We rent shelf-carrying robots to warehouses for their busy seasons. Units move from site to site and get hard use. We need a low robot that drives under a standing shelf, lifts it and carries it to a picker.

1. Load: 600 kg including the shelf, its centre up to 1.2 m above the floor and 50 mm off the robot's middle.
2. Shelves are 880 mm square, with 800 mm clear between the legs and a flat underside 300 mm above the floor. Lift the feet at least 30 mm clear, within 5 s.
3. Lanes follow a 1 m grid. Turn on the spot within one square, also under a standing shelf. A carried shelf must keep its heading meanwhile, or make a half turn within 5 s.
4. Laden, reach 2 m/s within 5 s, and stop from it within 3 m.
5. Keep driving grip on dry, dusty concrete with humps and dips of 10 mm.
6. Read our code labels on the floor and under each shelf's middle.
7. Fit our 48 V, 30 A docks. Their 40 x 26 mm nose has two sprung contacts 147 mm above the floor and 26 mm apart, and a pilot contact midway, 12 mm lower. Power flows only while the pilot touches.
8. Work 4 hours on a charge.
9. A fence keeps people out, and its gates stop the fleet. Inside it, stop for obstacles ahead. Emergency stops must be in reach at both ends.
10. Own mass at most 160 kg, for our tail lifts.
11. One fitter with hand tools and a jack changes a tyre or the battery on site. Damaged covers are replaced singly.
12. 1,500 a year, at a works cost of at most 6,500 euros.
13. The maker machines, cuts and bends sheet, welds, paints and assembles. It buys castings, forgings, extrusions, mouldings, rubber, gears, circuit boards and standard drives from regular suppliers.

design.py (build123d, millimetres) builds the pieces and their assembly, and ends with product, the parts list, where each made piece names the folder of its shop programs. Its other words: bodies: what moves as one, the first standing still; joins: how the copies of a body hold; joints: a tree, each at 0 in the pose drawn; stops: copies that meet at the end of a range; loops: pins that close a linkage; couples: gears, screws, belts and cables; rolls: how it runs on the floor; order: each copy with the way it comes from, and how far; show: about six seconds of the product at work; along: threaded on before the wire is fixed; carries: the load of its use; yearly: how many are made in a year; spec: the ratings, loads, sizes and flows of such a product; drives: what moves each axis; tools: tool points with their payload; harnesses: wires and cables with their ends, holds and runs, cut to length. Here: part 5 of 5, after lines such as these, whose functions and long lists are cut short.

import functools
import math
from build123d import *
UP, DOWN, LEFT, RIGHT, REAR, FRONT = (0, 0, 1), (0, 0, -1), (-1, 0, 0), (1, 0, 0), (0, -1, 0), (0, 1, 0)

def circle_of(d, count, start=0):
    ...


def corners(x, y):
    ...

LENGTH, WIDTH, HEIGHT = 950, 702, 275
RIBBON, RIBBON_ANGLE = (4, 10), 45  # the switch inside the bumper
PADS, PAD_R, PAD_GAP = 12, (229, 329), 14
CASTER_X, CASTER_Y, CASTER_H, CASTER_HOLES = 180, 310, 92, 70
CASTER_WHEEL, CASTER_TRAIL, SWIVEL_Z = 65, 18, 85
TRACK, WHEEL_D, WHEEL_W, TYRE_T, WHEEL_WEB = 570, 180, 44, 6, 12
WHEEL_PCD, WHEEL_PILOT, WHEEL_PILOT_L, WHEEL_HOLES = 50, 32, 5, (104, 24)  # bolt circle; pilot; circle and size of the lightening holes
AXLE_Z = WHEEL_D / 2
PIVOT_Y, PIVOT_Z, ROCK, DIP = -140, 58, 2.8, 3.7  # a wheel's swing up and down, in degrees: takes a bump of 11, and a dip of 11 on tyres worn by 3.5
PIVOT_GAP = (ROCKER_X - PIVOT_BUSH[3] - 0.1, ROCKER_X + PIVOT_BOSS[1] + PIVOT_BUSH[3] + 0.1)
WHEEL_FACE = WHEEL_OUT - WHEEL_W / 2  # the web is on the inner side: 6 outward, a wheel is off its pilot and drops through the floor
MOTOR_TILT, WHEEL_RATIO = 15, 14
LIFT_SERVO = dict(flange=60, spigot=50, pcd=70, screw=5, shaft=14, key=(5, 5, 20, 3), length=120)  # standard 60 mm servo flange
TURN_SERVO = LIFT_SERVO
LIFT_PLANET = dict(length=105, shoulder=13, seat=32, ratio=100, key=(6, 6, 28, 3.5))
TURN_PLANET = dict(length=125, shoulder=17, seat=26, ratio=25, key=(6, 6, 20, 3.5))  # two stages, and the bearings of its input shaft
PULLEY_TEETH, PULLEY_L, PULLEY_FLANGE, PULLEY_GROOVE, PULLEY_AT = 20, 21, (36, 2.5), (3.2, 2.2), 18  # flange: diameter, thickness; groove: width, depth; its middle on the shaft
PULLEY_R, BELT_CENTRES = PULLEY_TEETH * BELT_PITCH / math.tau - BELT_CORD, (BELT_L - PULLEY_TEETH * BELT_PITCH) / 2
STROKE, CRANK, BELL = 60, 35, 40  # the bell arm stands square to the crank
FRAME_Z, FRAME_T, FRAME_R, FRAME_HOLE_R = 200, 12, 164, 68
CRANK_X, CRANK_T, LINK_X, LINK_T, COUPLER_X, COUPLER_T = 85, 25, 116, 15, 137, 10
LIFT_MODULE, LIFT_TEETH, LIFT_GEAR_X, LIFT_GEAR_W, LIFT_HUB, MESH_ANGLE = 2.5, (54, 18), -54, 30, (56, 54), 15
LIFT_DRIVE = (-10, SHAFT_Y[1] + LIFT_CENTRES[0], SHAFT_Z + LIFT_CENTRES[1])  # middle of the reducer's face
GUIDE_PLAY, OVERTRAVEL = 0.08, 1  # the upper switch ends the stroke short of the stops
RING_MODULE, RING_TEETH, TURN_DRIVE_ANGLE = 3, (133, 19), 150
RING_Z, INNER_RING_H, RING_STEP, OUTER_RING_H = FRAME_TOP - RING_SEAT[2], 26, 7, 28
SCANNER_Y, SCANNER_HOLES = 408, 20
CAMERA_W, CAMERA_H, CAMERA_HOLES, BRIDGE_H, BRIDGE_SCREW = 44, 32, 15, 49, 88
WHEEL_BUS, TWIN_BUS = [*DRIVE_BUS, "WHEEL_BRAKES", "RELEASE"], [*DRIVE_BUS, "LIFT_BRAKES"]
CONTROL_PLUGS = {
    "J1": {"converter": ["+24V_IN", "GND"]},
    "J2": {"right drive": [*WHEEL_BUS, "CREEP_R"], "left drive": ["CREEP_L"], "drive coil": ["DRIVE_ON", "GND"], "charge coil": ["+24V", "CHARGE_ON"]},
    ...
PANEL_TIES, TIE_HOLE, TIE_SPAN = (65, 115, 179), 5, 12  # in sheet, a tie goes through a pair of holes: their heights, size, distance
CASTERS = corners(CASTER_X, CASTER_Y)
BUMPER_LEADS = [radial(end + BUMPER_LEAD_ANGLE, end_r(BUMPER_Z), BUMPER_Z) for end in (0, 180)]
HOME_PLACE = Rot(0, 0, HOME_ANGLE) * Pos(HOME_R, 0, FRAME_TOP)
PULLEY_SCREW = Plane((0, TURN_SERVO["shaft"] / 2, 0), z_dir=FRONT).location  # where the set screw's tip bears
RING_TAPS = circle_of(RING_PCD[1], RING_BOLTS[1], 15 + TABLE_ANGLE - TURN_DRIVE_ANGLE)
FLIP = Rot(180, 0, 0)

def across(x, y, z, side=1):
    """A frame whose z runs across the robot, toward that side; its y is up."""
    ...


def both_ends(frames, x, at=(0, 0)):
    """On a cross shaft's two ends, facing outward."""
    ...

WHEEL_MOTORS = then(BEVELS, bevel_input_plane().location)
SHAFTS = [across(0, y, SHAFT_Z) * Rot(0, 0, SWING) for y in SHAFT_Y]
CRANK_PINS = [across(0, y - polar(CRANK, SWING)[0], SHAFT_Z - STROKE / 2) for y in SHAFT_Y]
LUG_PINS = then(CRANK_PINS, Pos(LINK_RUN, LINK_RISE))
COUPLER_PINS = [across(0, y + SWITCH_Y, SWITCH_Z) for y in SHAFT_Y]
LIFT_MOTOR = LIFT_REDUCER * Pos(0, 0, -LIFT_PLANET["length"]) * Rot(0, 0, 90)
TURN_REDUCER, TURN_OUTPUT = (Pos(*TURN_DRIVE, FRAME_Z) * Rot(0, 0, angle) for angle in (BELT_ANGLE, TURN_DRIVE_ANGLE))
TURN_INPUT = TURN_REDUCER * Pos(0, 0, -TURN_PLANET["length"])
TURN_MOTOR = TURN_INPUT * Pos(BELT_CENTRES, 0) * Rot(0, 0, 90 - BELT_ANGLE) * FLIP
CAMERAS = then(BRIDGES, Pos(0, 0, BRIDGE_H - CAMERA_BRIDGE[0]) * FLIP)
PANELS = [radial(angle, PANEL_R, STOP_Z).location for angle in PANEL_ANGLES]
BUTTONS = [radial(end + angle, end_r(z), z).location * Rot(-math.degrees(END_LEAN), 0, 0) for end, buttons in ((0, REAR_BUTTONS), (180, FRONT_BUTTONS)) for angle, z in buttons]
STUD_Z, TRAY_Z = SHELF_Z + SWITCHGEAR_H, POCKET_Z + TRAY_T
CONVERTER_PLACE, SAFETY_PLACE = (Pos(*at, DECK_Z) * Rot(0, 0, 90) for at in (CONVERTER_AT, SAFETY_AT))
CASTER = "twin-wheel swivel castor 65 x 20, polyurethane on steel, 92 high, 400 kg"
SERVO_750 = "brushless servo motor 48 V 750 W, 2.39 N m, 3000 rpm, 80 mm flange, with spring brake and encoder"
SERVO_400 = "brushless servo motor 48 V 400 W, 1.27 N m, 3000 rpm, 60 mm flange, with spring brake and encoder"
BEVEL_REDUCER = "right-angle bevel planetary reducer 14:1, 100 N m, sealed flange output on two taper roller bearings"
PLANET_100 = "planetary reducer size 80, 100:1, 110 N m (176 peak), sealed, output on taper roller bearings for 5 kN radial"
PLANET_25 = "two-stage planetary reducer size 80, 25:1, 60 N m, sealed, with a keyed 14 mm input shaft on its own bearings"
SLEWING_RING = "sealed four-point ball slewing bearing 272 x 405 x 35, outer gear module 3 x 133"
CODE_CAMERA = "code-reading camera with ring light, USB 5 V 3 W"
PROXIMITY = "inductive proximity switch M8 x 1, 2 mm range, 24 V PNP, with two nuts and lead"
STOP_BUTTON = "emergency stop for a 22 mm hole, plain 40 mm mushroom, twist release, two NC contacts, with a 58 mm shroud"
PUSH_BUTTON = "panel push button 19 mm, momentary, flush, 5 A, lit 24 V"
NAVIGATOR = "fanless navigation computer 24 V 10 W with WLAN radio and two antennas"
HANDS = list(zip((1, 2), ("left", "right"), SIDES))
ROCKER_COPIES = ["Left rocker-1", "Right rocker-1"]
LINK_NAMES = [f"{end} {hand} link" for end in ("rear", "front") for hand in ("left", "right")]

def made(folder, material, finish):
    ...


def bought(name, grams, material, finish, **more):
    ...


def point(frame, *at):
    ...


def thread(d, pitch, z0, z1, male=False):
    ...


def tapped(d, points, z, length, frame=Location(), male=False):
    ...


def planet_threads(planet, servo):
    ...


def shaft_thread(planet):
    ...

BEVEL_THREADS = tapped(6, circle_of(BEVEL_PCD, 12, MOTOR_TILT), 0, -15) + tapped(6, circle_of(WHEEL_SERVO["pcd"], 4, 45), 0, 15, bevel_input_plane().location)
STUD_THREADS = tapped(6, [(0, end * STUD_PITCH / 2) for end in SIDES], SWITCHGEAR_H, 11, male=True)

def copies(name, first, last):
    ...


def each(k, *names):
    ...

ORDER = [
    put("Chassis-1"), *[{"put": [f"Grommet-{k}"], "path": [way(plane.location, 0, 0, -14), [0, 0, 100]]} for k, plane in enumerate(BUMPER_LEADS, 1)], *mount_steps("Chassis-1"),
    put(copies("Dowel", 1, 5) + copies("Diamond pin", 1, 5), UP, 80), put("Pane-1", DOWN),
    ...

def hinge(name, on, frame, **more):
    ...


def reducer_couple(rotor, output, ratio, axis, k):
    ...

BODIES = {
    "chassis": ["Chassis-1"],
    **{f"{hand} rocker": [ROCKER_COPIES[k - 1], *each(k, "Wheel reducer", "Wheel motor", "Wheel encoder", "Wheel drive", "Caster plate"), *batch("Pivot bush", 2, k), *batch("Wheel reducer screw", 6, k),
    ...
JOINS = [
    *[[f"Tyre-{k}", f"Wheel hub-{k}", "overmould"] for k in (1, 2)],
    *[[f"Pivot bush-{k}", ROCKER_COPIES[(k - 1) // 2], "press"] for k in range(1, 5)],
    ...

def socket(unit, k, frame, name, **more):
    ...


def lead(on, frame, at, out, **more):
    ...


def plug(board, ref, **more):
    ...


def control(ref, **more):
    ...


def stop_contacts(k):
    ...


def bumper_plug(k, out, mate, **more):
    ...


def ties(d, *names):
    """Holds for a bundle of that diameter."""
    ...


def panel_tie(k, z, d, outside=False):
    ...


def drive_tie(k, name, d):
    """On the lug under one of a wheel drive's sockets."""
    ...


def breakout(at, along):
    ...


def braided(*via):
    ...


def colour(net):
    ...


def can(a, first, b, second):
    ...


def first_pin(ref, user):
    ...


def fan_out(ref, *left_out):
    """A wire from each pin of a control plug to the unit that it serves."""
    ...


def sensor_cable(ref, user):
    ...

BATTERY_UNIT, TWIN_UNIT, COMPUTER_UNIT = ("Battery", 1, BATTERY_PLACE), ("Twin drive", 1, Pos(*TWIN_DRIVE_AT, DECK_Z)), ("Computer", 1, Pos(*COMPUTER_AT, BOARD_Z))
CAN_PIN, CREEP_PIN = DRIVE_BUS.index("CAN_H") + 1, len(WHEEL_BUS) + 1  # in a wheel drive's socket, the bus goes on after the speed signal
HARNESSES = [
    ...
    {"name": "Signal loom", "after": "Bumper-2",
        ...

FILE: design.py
     "holds": {"fan": breakout([105, 282, 150], [-1, 0.3, 0.3]), "rear": breakout([150, -408, 112], [1, 0.3, 0.8]), **ties(14, "tray", *[f"right flank {k}" for k in (1, 2, 3, 4)]),
               "corner 1": panel_tie(1, PANEL_TIES[2], 13), "corner 2": panel_tie(2, PANEL_TIES[2], 8), "right lug": drive_tie(2, "control", 9), "left lug": drive_tie(1, "control", 7),
               **ties(8, "rear signal 1", "rear signal 2"), **ties(7, "lift switches")},
     "runs": [["J1", 75, "fan"], ["J2", 80, "fan"], ["J3", 80, "fan"], ["J7", 100, "fan"],
              braided("fan", 110, "tray", 220, [275, 262, 105], [322, 220, 62], "right flank 1", 130, "right flank 2", 130, "right flank 3", 91, "right flank 4"),
              braided("right flank 4", 236, [329, -218, 80], [318, -264, 155], "corner 1", 180, [215, -362, 165], "rear", 120, [110, -428, 72], "rear signal 1", 150, [0, -447, 46], "rear signal 2", 300, [-160, -410, 115], [-218, -360, 165], "corner 2"),
              ["corner 2", 195, [-318, -268, 140], [-314, -228, 96], "left lug", 95, [-299, -199, 172], "left drive"],
              ["tray", 125, [262, 270, 135], "light 4"], ["tray", 160, [268, 262, 75], "lift switches", 105, [210, 186, 74], "lift low"], ["lift switches", 170, [212, 186, 68], [214, 130, 80], "lift high"],
              ["right flank 1", 120, [312, 205, 85], "converter"], ["right flank 3", 126, [326, -122, 80], "right lug", 95, [299, -131, 174], "right drive"],
              ["corner 1", 105, point(PANELS[0], 42, 0, -30), "light 1"], ["corner 1", 120, point(PANELS[0], -30, 22, -62), "rear stop"], ["corner 2", 95, point(PANELS[1], -42, 10, -30), "light 2"],
              ["corner 1", 85, [236, -332, 182], "power"], ["corner 1", 95, [228, -338, 150], "reset"], ["rear", 105, "charge coil"], ["rear", 95, "battery"], ["rear", 100, [116, -385, 75], "rear bumper"],
              ["rear signal 1", 165, [68, -402, 70], [15, -392, 90], "pilot"], ["corner 2", 125, [-218, -356, 150], "drive coil"]],

     "wires": [*fan_out("J2", "left drive"), *fan_out("J3"), ["CREEP_L", f"J2.{first_pin('J2', 'left drive')}", f"left drive.{CREEP_PIN}", "AWG22 blue", 0.15],
               *[[net, f"J1.{k}", f"converter.{k}", f"0.75 mm2 {colour(net)}", 3.5] for k, net in enumerate(CONTROL_PLUGS["J1"]["converter"], 1)],
               ["+48V_AUX", "battery.1", "converter.3", "0.5 mm2 orange", 2], ["AUX_0V", "battery.2", "converter.4", "0.5 mm2 black", 2],
               *[[f"WAKE_{k}", f"battery.{k + 6}", f"power.{k + 2}", "AWG22 white", 0.01] for k in (1, 2)],
               *[[net, f"right drive.{CREEP_PIN + k}", f"left drive.{k}", f"AWG22 {colour(net)}", 0.5] for k, net in enumerate(WHEEL_BUS, 1) if not net.startswith("CAN")]],
     "cables": [can("J2", CAN_PIN, "right drive", CAN_PIN), can("right drive", CREEP_PIN + CAN_PIN, "battery", 3), can("battery", 5, "left drive", CAN_PIN),
                sensor_cable("J7", "lift high"), sensor_cable("J7", "lift low")]},
    {"name": "Front loom", "after": "Bumper-2",
     "ends": {"J4": control("J4"), "front stop": stop_contacts(2), "resume": socket("Button", 3, BUTTONS[2], "plug"), "light 3": plug("Light board-3", "J1"),
              "front bumper": bumper_plug(2, DOWN, "Front bumper lead.plug"), "scanner": lead("Scanner-1", Pos(0, SCANNER_Y, TRAY_Z), (-25, -12, 30), LEFT)},
     "holds": {**ties(7, "front edge"), "corner 3": panel_tie(3, PANEL_TIES[1], 7)},
     "runs": [["J4", 200, [-70, 385, 150], [-105, 392, 85], "front edge", 180, [-212, 378, 95], "corner 3", 130, point(PANELS[2], 30, -18, -66), "front stop"], ["front edge", 70, "front bumper"],
              ["corner 3", 90, point(PANELS[2], 42, -18, -26), "light 3"], ["corner 3", 120, point(PANELS[2], -40, -10, -40), "resume"], ["J4", 70, [-48, 385, 150], "scanner"]],
     "wires": fan_out("J4")},
    {"name": "Safety lead", "after": "Bumper-2", "ends": {"J9": control("J9", keyed="by its yellow housing"), "safety": socket("Safety controller", 1, SAFETY_PLACE, "signals")},
     "holds": ties(9, "pocket"), "runs": [["J9", 145, [-95, 272, 148], "pocket", 195, [-250, 228, 115], [-284, 188, 118], "safety"]], "wires": fan_out("J9")},
    *[{"name": f"{end.capitalize()} bumper lead", "after": "Bumper-2", "runs": [["ribbon", 25, "plug"]],
       "ends": {"ribbon": lead(f"Ribbon switch-{k}", BUMPER_LEADS[k - 1].location, (0, 0, RIBBON[0] / 2), DOWN, row=UP, pitch=2.5), "plug": bumper_plug(k, UP, f"{loom}.{end} bumper", fitted_in_place=True)},
       "wires": [[net, f"ribbon.{pin}", f"plug.{pin}", f"AWG22 {colour(net)}", 0.01] for pin, net in enumerate(CONTROL_PLUGS[ref][f"{end} bumper"], 1)]}
      for k, end, loom, ref in ((1, "rear", "Signal loom", "J3"), (2, "front", "Front loom", "J4"))],
    {"name": "Twin drive control", "after": "Bumper-2", "ends": {"J5": control("J5", keyed="by its white housing"), "twin drive": socket(*TWIN_UNIT, "control", keyed="by its white housing")}, "runs": [["J5", 130, [55, 390, 155], "twin drive"]],
     "wires": fan_out("J5"), "cables": [can("J5", CAN_PIN, "twin drive", CAN_PIN)]},
    {"name": "Computer lead", "after": "Bumper-2", "ends": {"J6": control("J6"), "computer": socket(*COMPUTER_UNIT, "control")}, "runs": [["J6", 95, [100, 340, 172], "computer"]], "wires": fan_out("J6")},
    {"name": "Home switch lead", "after": "Bumper-2", "ends": {"J8": control("J8"), "home": lead("Home switch-1", HOME_PLACE, (9, 0, 8), RIGHT)}, "holds": ties(3.8, "home, moving", "home switch"),
     "runs": [["home", 58, [88, 240, 221], "home, moving", 205, [-40, 258, 218], [-60, 270, 195], "home switch", 66, "J8"]], "cables": [sensor_cable("J8", "home")]},
    {"name": "Scanner lead", "after": "Bumper-2", "ends": {"scanner": lead("Scanner-1", Pos(0, SCANNER_Y, TRAY_Z), (25, -12, 20), RIGHT), "computer": socket(*COMPUTER_UNIT, "scanner")},
     "runs": [["scanner", 180, [100, 392, 150], [122, 366, 182], "computer"]],
     "cables": [{"kind": "4x0.14 screened cable", "d": 4.2, "from": "scanner", "to": "computer",
                 "cores": [[f"SCANNER_{net}", str(pin), str(pin), hue, 0.05] for pin, (net, hue) in enumerate((("TX+", "brown"), ("TX-", "blue"), ("RX+", "white"), ("RX-", "black")), 1)]}]},
    *[{"name": f"{name.capitalize()} cable", "after": "Bumper-2", "ends": {"camera": socket("Camera", k, CAMERAS[k - 1], "USB"), "computer": socket(*COMPUTER_UNIT, name, keyed="either port serves")},
       "holds": holds, "runs": [run], "cables": [{"kind": "USB flex cable", "d": 3.6, "from": "camera", "to": "computer", "amps": 0.6}]}
      for k, name, holds, run in (
          (1, "floor camera", ties(3.6, *[f"floor camera {k}" for k in (1, 2, 3)]),
           ["camera", 32, "floor camera 1", 140, "floor camera 2", 170, [85, 245, 90], "floor camera 3", 155, [188, 262, 150], [170, 280, 182], "computer"]),
          (2, "shelf camera", ties(3.6, "shelf camera, moving", "shelf camera"), ["camera", 75, "shelf camera, moving", 190, [50, 140, 190], "shelf camera", 175, [70, 295, 195], "computer"]))],
]

product = {
    "name": "Shelf-lifting warehouse robot, 600 kg",
    "yearly": 1500,
    "pieces": {
        "Chassis": made("chassis", "aluminium A356", "#c9ccd0 paint"),
        "Caster plate": bought(CASTER, 520, "steel", "zinc steel"),
        "Caster fork": bought(CASTER, 480, "steel", "zinc steel"),
        "Caster wheels": bought(CASTER, 520, "steel", "#b3402a plastic"),
        "Caster screw": {"bought": "ISO7380 M8x16"},
        "Earth strap": bought("antistatic strap 20 x 2, conductive rubber", 5, "rubber", "black rubber"),
        "Earth strap screw": {"bought": "ISO7380 M5x12"},
        "Left rocker": made("left_rocker", "aluminium A356", "aluminium"),
        "Right rocker": made("right_rocker", "aluminium A356", "aluminium"),
        "Pivot bush": bought("flanged composite bush 20 x 23 x 16.5, flange 30 x 1.5", 16, "steel, bronze and PTFE", "tin-plated steel"),
        "Wheel reducer": bought(BEVEL_REDUCER, 2500, "aluminium", "#8d949c paint", threads=BEVEL_THREADS),
        "Wheel reducer output": bought(BEVEL_REDUCER, 1600, "steel", "ground steel", threads=tapped(8, circle_of(WHEEL_PCD, 6), WHEEL_FACE, -16)),
        "Wheel reducer input": bought(BEVEL_REDUCER, 200, "steel", "ground steel"),
        "Wheel motor": bought(SERVO_750, 2300, "aluminium", "#26282c paint"),
        "Wheel encoder": bought(SERVO_750, 150, "PBT-GF30", "#a82820 plastic"),
        "Wheel rotor": bought(SERVO_750, 750, "steel", "ground steel"),
        "Wheel motor screw": {"bought": "ISO4762 M6x20"},
        "Wheel reducer screw": {"bought": "ISO10642 M6x25"},
        "Wheel hub": made("wheel_hub", "aluminium A356", "aluminium"),
        "Tyre": made("tyre", "TPU", "#b3402a plastic"),
        "Wheel screw": {"bought": "ISO4762 M8x25"},
        "Pivot pin": made("pivot_pin", "alloy steel 42CrMo4", "ground steel"),
        "Pivot screw": {"bought": "ISO4026 M6x12"},
        "Buffer": made("buffer", "rubber NR", "black rubber"),
        "Rear shaft": made("rear_shaft", "steel C45", "blackened steel"),
        "Front shaft": made("front_shaft", "steel C45", "blackened steel"),
        "Bearing block": made("bearing_block", "steel C45", "blackened steel"),
        "Bearing outer": {"bought": "BEARING 6205"},
        "Bearing inner": {"bought": "BEARING 6205"},
        "Block screw": {"bought": "ISO4762 M8x25"},
        "Limit screw": {"bought": "ISO4762 M10x20"},
        "Dowel": {"bought": "ISO2338 6x20"},
        "Diamond pin": bought("straight diamond locating pin, hardened: head 5.98 x 10, shank 6 p6 x 10", 3, "steel", "ground steel"),
        "Spacer": made("spacer", "free-cutting steel 11SMnPb30", "zinc steel"),
        "Crank": made("crank", "steel C45", "blackened steel"),
        "Crank key": bought("parallel key DIN6885 AB 8 x 7 x 25, steel C45", 10, "steel", "steel"),
        "Link": made("link", "structural steel S355", "zinc steel"),
        "Link pin": made("link_pin", "alloy steel 42CrMo4", "ground steel"),
        "Link bush": bought("wrapped composite bush 20 x 23 x 15", 11.4, "steel, bronze and PTFE", "tin-plated steel"),
        "Link clip": bought("shaft circlip DIN 471 20 x 1.2, groove 19 x 1.3", 1.3, "spring steel", "blackened steel", flexible=True),
        "Coupler": made("coupler", "structural steel S355", "zinc steel"),
        "Coupler pin": made("coupler_pin", "alloy steel 42CrMo4", "ground steel"),
        "Coupler bush": bought("wrapped composite bush 12 x 14 x 10", 3, "steel, bronze and PTFE", "tin-plated steel"),
        "Coupler clip": bought("shaft circlip DIN 471 12 x 1, groove 11.5 x 1.1", 0.5, "spring steel", "blackened steel", flexible=True),
        "Lug": made("lug", "steel C45", "blackened steel"),
        "Lug screw": {"bought": "ISO4762 M8x25"},
        "Lift gear": made("lift_gear", "alloy steel 42CrMo4", "blackened steel"),
        "Gear key": bought("parallel key DIN6885 A 10 x 8 x 50, steel C45", 30, "steel", "steel"),
        "Gear clip": bought("shaft circlip DIN 471 32 x 1.5, groove 30.3 x 1.6", 3.6, "spring steel", "blackened steel", flexible=True),
        "Lift pinion": made("lift_pinion", "alloy steel 42CrMo4", "blackened steel"),
        "Lift pinion key": bought("parallel key DIN6885 A 6 x 6 x 28, steel C45", 7, "steel", "steel"),
        "Turn pinion key": bought("parallel key DIN6885 A 6 x 6 x 20, steel C45", 5, "steel", "steel"),
        "End washer": made("end_washer", "free-cutting steel 11SMnPb30", "zinc steel"),
        "End screw": {"bought": "ISO10642 M6x16"},
        "Lift bracket": made("lift_bracket", "aluminium 6061-T6", "aluminium"),
        "Bracket screw": {"bought": "ISO4762 M8x40"},
        "Lift reducer": bought(PLANET_100, 1750, "steel", "#8d949c paint", threads=planet_threads(LIFT_PLANET, LIFT_SERVO)),
        "Lift reducer output": bought(PLANET_100, 850, "steel", "ground steel", threads=shaft_thread(LIFT_PLANET)),
        "Lift reducer input": bought(PLANET_100, 130, "steel", "ground steel"),
        "Lift reducer screw": {"bought": "ISO7380 M6x20"},
        "Lift motor": bought(SERVO_400, 1250, "aluminium", "#26282c paint"),
        "Lift encoder": bought(SERVO_400, 100, "PBT-GF30", "#a82820 plastic"),
        "Lift rotor": bought(SERVO_400, 300, "steel", "ground steel"),
        "Lift motor screw": {"bought": "ISO4762 M5x20"},
        "Lift frame": made("lift_frame", "structural steel S355", "zinc steel"),
        "Post": made("post", "steel C45", "ground steel"),
        "Foot screw": {"bought": "ISO4762 M10x35"},
        "Sleeve": made("sleeve", "free-cutting steel 11SMnPb30", "zinc steel"),
        "Sleeve clip": bought("shaft circlip DIN 471 40 x 1.75, groove 37.5 x 1.85", 6, "spring steel", "blackened steel", flexible=True),
        "Guide bush": bought("oiled sintered bronze bush ISO 2795, 20 x 24 x 25", 23, "sintered bronze", "bronze"),
        "Inner ring": bought(SLEWING_RING, 5200, "steel", "steel"),
        "Outer ring": bought(SLEWING_RING, 8100, "steel", "steel", threads=tapped(8, RING_TAPS, RING_STEP + OUTER_RING_H, -18)),
        "Ring screw": {"bought": "ISO4762 M8x35"},
        "Turn pinion": made("turn_pinion", "alloy steel 42CrMo4", "blackened steel"),
        "Turn reducer": bought(PLANET_25, 2000, "steel", "#8d949c paint", threads=planet_threads(TURN_PLANET, TURN_SERVO)),
        "Turn reducer output": bought(PLANET_25, 950, "steel", "ground steel", threads=shaft_thread(TURN_PLANET)),
        "Turn reducer input": bought(PLANET_25, 210, "steel", "ground steel"),
        "Turn reducer screw": {"bought": "ISO7380 M6x25"},
        "Turn motor": bought(SERVO_400, 1250, "aluminium", "#26282c paint"),
        "Turn encoder": bought(SERVO_400, 100, "PBT-GF30", "#a82820 plastic"),
        "Turn rotor": bought(SERVO_400, 300, "steel", "ground steel"),
        "Turn motor screw": {"bought": "ISO4762 M5x16"},
        "Motor plate": made("motor_plate", "structural steel S355", "zinc steel"),
        "Plate washer": {"bought": "ISO7089 M5"},
        "Plate screw": {"bought": "ISO7380 M5x16"},
        "Pulley": bought("flanged timing pulley HTD 5M, 20 teeth, for a 15 mm belt, bore 14 with keyway and M4 set screw hole", 38, "aluminium", "aluminium",
                         threads=tapped(4, [(0, 0)], 0, PULLEY_R - PULLEY_GROOVE[1] - TURN_SERVO["shaft"] / 2, PULLEY_SCREW)),
        "Pulley screw": {"bought": "ISO4026 M4x6"},
        "Belt": bought("timing belt HTD 270-5M-15, glass cords", 15, "rubber", "black rubber", flexible=True),
        "Table": made("table", "aluminium A356", "#34353a paint"),
        "Table screw": {"bought": "ISO4762 M8x30"},
        "Home target": {"bought": "ISO4017 M6x8"},
        "Pad": made("pad", "rubber NBR", "#45464b rubber"),
        "Hub cover": made("hub_cover", "ABS", "#3a3b42 plastic"),
        "Hub cover screw": {"bought": "ISO7380 M4x10", "finish": "blackened steel"},
        "Funnel": made("funnel", "ABS", "#1c1c20 plastic"),
        "Funnel screw": {"bought": "TAPPING 3.9x22"},
        "Skirt": made("skirt", "structural steel S355", "black paint"),
        "Skirt tab": made("skirt_tab", "steel DC01", "black paint"),
        "Skirt screw": {"bought": "ISO4762 M6x12"},
        "Camera bridge": made("camera_bridge", "galvanised steel DX51D", "zinc steel"),
        "Camera": bought(CODE_CAMERA, 130, "aluminium", "black paint", threads=tapped(4, corners(CAMERA_HOLES, CAMERA_HOLES), 0, 8)),
        "Ring light": bought(CODE_CAMERA, 50, "PC", "white plastic"),
        "Pane": bought("toughened glass disc 98 x 2, anti-reflective", 38, "glass", "clear"),
        "Camera screw": {"bought": "ISO7380 M4x8"},
        "Bridge screw": {"bought": "ISO4762 M5x12"},
        "Scanner": bought("obstacle laser scanner 24 V 4 W, 5 m, with three field-select inputs, stop, warning and ready outputs, and signal and data leads", 140, "aluminium", "black plastic",
                          threads=tapped(4, corners(SCANNER_HOLES, SCANNER_HOLES), 0, 8)),
        "Scanner screw": {"bought": "ISO7380 M4x8"},
        "Switch bracket": made("switch_bracket", "galvanised steel DX51D", "zinc steel"),
        "Lift switch": bought(PROXIMITY, 15, "brass", "nickel", threads=thread(8, 1, -22, 10, True)),
        "Lift switch nut": bought(PROXIMITY, 2, "brass", "nickel", threads=thread(8, 1, 0, 3)),
        "Home switch": bought("inductive proximity switch, 18 x 18 x 36, 5 mm range, 24 V PNP, with lead", 25, "PBT-GF30", "#e0a018 plastic"),
        "Home switch screw": {"bought": "ISO4762 M4x12"},
        "Battery": bought("lithium-ion battery 50.4 V 39 Ah with thermistors and a two-way protection board that takes braking current, separate charge port, 5 A fused auxiliary output, CAN", 13000, "steel", "#2d4f8c paint"),
        "Battery screw": {"bought": "ISO4762 M6x16"},
        "Switchgear shelf": made("switchgear_shelf", "mild steel S235", "zinc steel"),
        "Shelf screw": {"bought": "ISO4762 M5x12"},
        "Fuse block": bought("stud fuse block with 40 A 80 V DC fuse", 90, "PA6-GF30 V0", "#8a1f1a plastic", threads=STUD_THREADS),
        "Contactor": bought("sealed DC contactor 100 A, coil 24 V 3 W with leads", 210, "PA6-GF30 V0", "black plastic", threads=STUD_THREADS),
        "Switchgear screw": {"bought": "ISO4762 M4x8"},
        "Busbar": made("busbar", "copper", "copper"),
        "Stud nut": bought("serrated flange nut DIN 6923 M6", 3.2, "steel", "zinc steel", threads=thread(6, 1, 0, 6)),
        "Wheel drive": bought("servo drive 48 V 20 A (60 A peak), to 75 V, inrush limited, CANopen, two-channel torque-off, quick-stop input, safe speed output, brake output with release input", 330, "aluminium", "#30343a paint"),
        "Wheel drive screw": {"bought": "ISO4762 M4x12"},
        "Twin drive": bought("two-axis servo drive 48 V 2 x 10 A (30 A peak), to 75 V, inrush limited, CANopen, two-channel torque-off, quick-stop input, brake outputs, braking chopper 63 V 30 A", 620, "aluminium", "#30343a paint"),
        "Converter": bought("DC-DC converter 48 V to 24 V 100 W", 220, "aluminium", "aluminium"),
        "Safety controller": bought("two-channel safety controller 24 V 2.5 W, PL e, with test pulses, 24 V 5 mA and 8k2 edge inputs, and instant and off-delayed outputs (SS1)", 190, "PBT-GF30 V0", "#e6c019 plastic"),
        "Brake resistor": bought("aluminium-clad braking resistor 2.7 ohm 75 W, 2 kJ a pulse, with leads", 90, "aluminium", "#c8a040 paint"),
        "Unit screw": {"bought": "ISO4762 M4x12"},
        "Tray": made("tray", "galvanised steel DX51D", "zinc steel"),
        "Tray screw": {"bought": "ISO4762 M5x10"},
        "Panel standoff": {"bought": "STANDOFF M3x12"},
        "Standoff": {"bought": "STANDOFF M3x10"},
        "Control board": made("control_board", "FR4", "green"),
        "Power board": made("power_board", "FR4", "green"),
        "Light board": made("light_board", "FR4", "white"),
        "Computer": bought(NAVIGATOR, 260, "aluminium", "#4a4f57 paint"),
        "Board screw": {"bought": "ISO7380 M3x6"},
        "Corner panel": made("corner_panel", "mild steel S235", "zinc steel"),
        "Deck screw": {"bought": "ISO4762 M5x12"},
        "Stop button": bought(STOP_BUTTON, 24, "PA6", "black plastic", threads=thread(22, 1.5, -13, -0.5, True)),
        "Stop head": bought(STOP_BUTTON, 14, "PA6", "red plastic"),
        "Stop nut": bought(STOP_BUTTON, 4, "PA6", "grey plastic", threads=thread(22, 1.5, 0, 6)),
        "Stop contacts": bought(STOP_BUTTON, 28, "PA6", "grey plastic"),
        "Socket bracket": made("socket_bracket", "mild steel S235", "zinc steel"),
        "Charge socket": made("charge_socket", "PA6-GF30 V0", "#2a2a2c plastic"),
        "Charge pin": made("charge_pin", "brass C360", "silver"),
        "Pilot pin": made("pilot_pin", "brass C360", "silver"),
        "Pin nut": {"bought": "ISO4032 M5", "material": "brass", "finish": "brass"},
        "Pin washer": bought("spring lock washer M5, DIN 127 B, 5.1 x 9.2 x 1.2", 0.4, "spring steel", "zinc steel"),
        "Socket screw": {"bought": "TAPPING 3.9x13"},
        "Antenna": bought(NAVIGATOR, 8, "TPE", "black plastic"),
        "Tie mount": bought("screw-on cable tie saddle 10 x 15 x 7, for M4", 0.6, "PA6", "white plastic"),
        "Mount screw": {"bought": "ISO7380 M4x10"},
        "Shell": made("shell", "ABS", "#c9ccd0 paint"),
        "Rear band": made("rear_band", "PC-ABS", "#1c1c20 plastic"),
        "Front band": made("front_band", "PC-ABS", "#1c1c20 plastic"),
        "Right lens": made("right_lens", "acrylic", "#4cc8ff plastic"),
        "Left lens": made("left_lens", "acrylic", "#4cc8ff plastic"),
        "Scanner hood": made("scanner_hood", "ABS", "#1c1c20 plastic"),
        "Hood screw": {"bought": "TAPPING 2.9x6.5"},
        "Button": bought(PUSH_BUTTON, 20, "stainless steel 304", "stainless steel", threads=thread(19, 1, -16, 0, True)),
        "Button cap": bought(PUSH_BUTTON, 3, "PC", "#5ab4f5 plastic"),
        "Reset cap": bought(PUSH_BUTTON, 3, "stainless steel 304", "stainless steel"),
        "Button nut": bought(PUSH_BUTTON, 4, "brass", "nickel", threads=thread(19, 1, 0, 3)),
        "Cover screw": {"bought": "ISO7380 M5x12", "finish": "stainless steel"},
        "Band screw": {"bought": "ISO7380 M5x12"},
        "Grommet": bought("push-in rubber grommet for an 8 mm hole, 5 mm bore", 0.5, "rubber", "black rubber"),
        "Bumper": made("bumper", "rubber EPDM", "black rubber"),
        "Ribbon switch": bought("ribbon switch 10 x 4, 740 long, with 8k2 end resistor and lead", 40, "rubber", "black rubber"),
    },
    "bodies": BODIES,
    "joins": JOINS,
    "joints": [  # the floor moves the rockers: as a drive wheel rises, its caster sinks
        *[joint for k, hand, side in HANDS for joint in (
            hinge(f"{hand} rocker", "chassis", across(side * sum(PIVOT_GAP) / 2, PIVOT_Y, PIVOT_Z), range=[-DIP, ROCK], holds_by="load"),
            hinge(f"{hand} wheel", f"{hand} rocker", across(side * TRACK / 2, 0, AXLE_Z)),
            hinge(f"{hand} rotor", f"{hand} rocker", WHEEL_MOTORS[k - 1]))],
        *[joint for k, ((x, y), on) in enumerate(zip(CASTERS, ("left rocker", "right rocker", "chassis", "chassis")), 1) for joint in (
            hinge(f"swivel {k}", on, Pos(x, y, CASTER_H - 12)), hinge(f"caster {k}", f"swivel {k}", across(x, y - CASTER_TRAIL, CASTER_WHEEL / 2)))],
        {"name": "lift", "type": "slide", "on": "chassis", "moves": "lift frame", "at": [0, 0, FRAME_Z], "axis": UP, "range": [0, STROKE + OVERTRAVEL]},
        hinge("rear crank", "chassis", SHAFTS[0]),
        hinge("front crank", "chassis", SHAFTS[1]),
        *[hinge(name, f"{name.split()[0]} crank", frame) for name, frame in zip(LINK_NAMES, both_ends(CRANK_PINS, LINK_X + LINK_T / 2))],
        *[hinge(f"{hand} coupler", "rear crank", COUPLER_PINS[0] * Pos(0, 0, side * (COUPLER_X + COUPLER_T / 2))) for _, hand, side in HANDS],
        hinge("lift pinion", "chassis", across(*LIFT_DRIVE)),
        hinge("lift rotor", "chassis", LIFT_MOTOR * FLIP),
        hinge("turntable", "lift frame", Pos(0, 0, RING_Z + 14)),
        hinge("turn pinion", "lift frame", TURN_REDUCER),
        hinge("turn input", "lift frame", TURN_INPUT),
        hinge("turn rotor", "lift frame", TURN_MOTOR * FLIP),
    ],
    "loops": [
        *[{"between": [name, "lift frame"], "at": point(frame), "axis": RIGHT} for name, frame in zip(LINK_NAMES, both_ends(LUG_PINS, LINK_X + LINK_T / 2))],
        *[{"between": [f"{hand} coupler", "front crank"], "at": point(COUPLER_PINS[1], 0, 0, side * (COUPLER_X + COUPLER_T / 2)), "axis": RIGHT} for _, hand, side in HANDS],
    ],
    "couples": [
        *[reducer_couple(f"{hand} rotor", f"{hand} wheel", side * WHEEL_RATIO, "Wheel", k) for k, hand, side in HANDS],
        {"follows": "lift pinion", "drive": "front crank", "ratio": -LIFT_TEETH[0] / LIFT_TEETH[1], "between": ["Lift pinion-1", "Lift gear-1"]},
        reducer_couple("lift rotor", "lift pinion", LIFT_PLANET["ratio"], "Lift", 1),
        {"follows": "turn pinion", "drive": "turntable", "ratio": -RING_TEETH[0] / RING_TEETH[1], "between": ["Turn pinion-1", "Outer ring-1"]},
        reducer_couple("turn input", "turn pinion", TURN_PLANET["ratio"], "Turn", 1),
        {"follows": "turn rotor", "drive": "turn input", "between": ["Pulley-2", "Pulley-1"], "belt": "Belt-1"},
    ],
    "stops": [
        {"joint": "lift", "at": 0, "between": ["Sleeve-1", "Post-1"]},
        {"joint": "lift", "at": STROKE + OVERTRAVEL, "between": ["Sleeve-1", "End washer-7"]},
        *[{"joint": f"{hand} rocker", "at": at, "between": [ROCKER_COPIES[k - 1], f"Buffer-{buffer}"]} for k, hand, _ in HANDS for at, buffer in ((ROCK, 2 * k - 1), (-DIP, 2 * k))],
    ],
    "rolls": {"along": FRONT, "wheels": [*[[f"{hand} wheel", f"Tyre-{k}"] for k, hand, _ in HANDS], *[[f"caster {k}", f"Caster wheels-{k}"] for k in range(1, 5)]]},
    "drives": [
        *[{"joint": f"{hand} wheel", "by": each(k, "Wheel motor", "Wheel rotor"), "rated": 31, "peak": 90, "speed": 1280, "brake": True} for k, hand, _ in HANDS],  # 2.39 N m x 14 x 0.93; 2 m/s
        {"joint": "lift", "by": ["Lift motor-1", "Lift rotor-1"], "rated": 8700, "peak": 14000, "speed": 15, "brake": True},  # 1.27 N m x 300 x 0.8 on the 35 mm cranks; 4 s a stroke
        {"joint": "turntable", "by": ["Turn motor-1", "Turn rotor-1"], "rated": 200, "peak": 400, "speed": 100, "brake": True},  # 1.27 N m x 175 x 0.9
    ],
    "tools": [{"on": "Table-1", "at": [0, 0, HEIGHT], "payload_kg": 600}],
    "carries": [{"on": copies("Pad", 1, PADS), "newtons": 5900}],
    "spec": {"size": [WIDTH, LENGTH, HEIGHT], "grams": 144000, "volts": 48},
    "harnesses": HARNESSES,
    "order": ORDER,
    "show": [
        {"move": {"roll": 400}, "seconds": 1.2},
        {"move": {"lift": STROKE}, "seconds": 4},
        {"move": {"roll": -100}, "seconds": 1.5},
        {"move": {"turntable": 180}, "seconds": 4},
        {"move": {"lift": 0}, "seconds": 4},
    ],
}
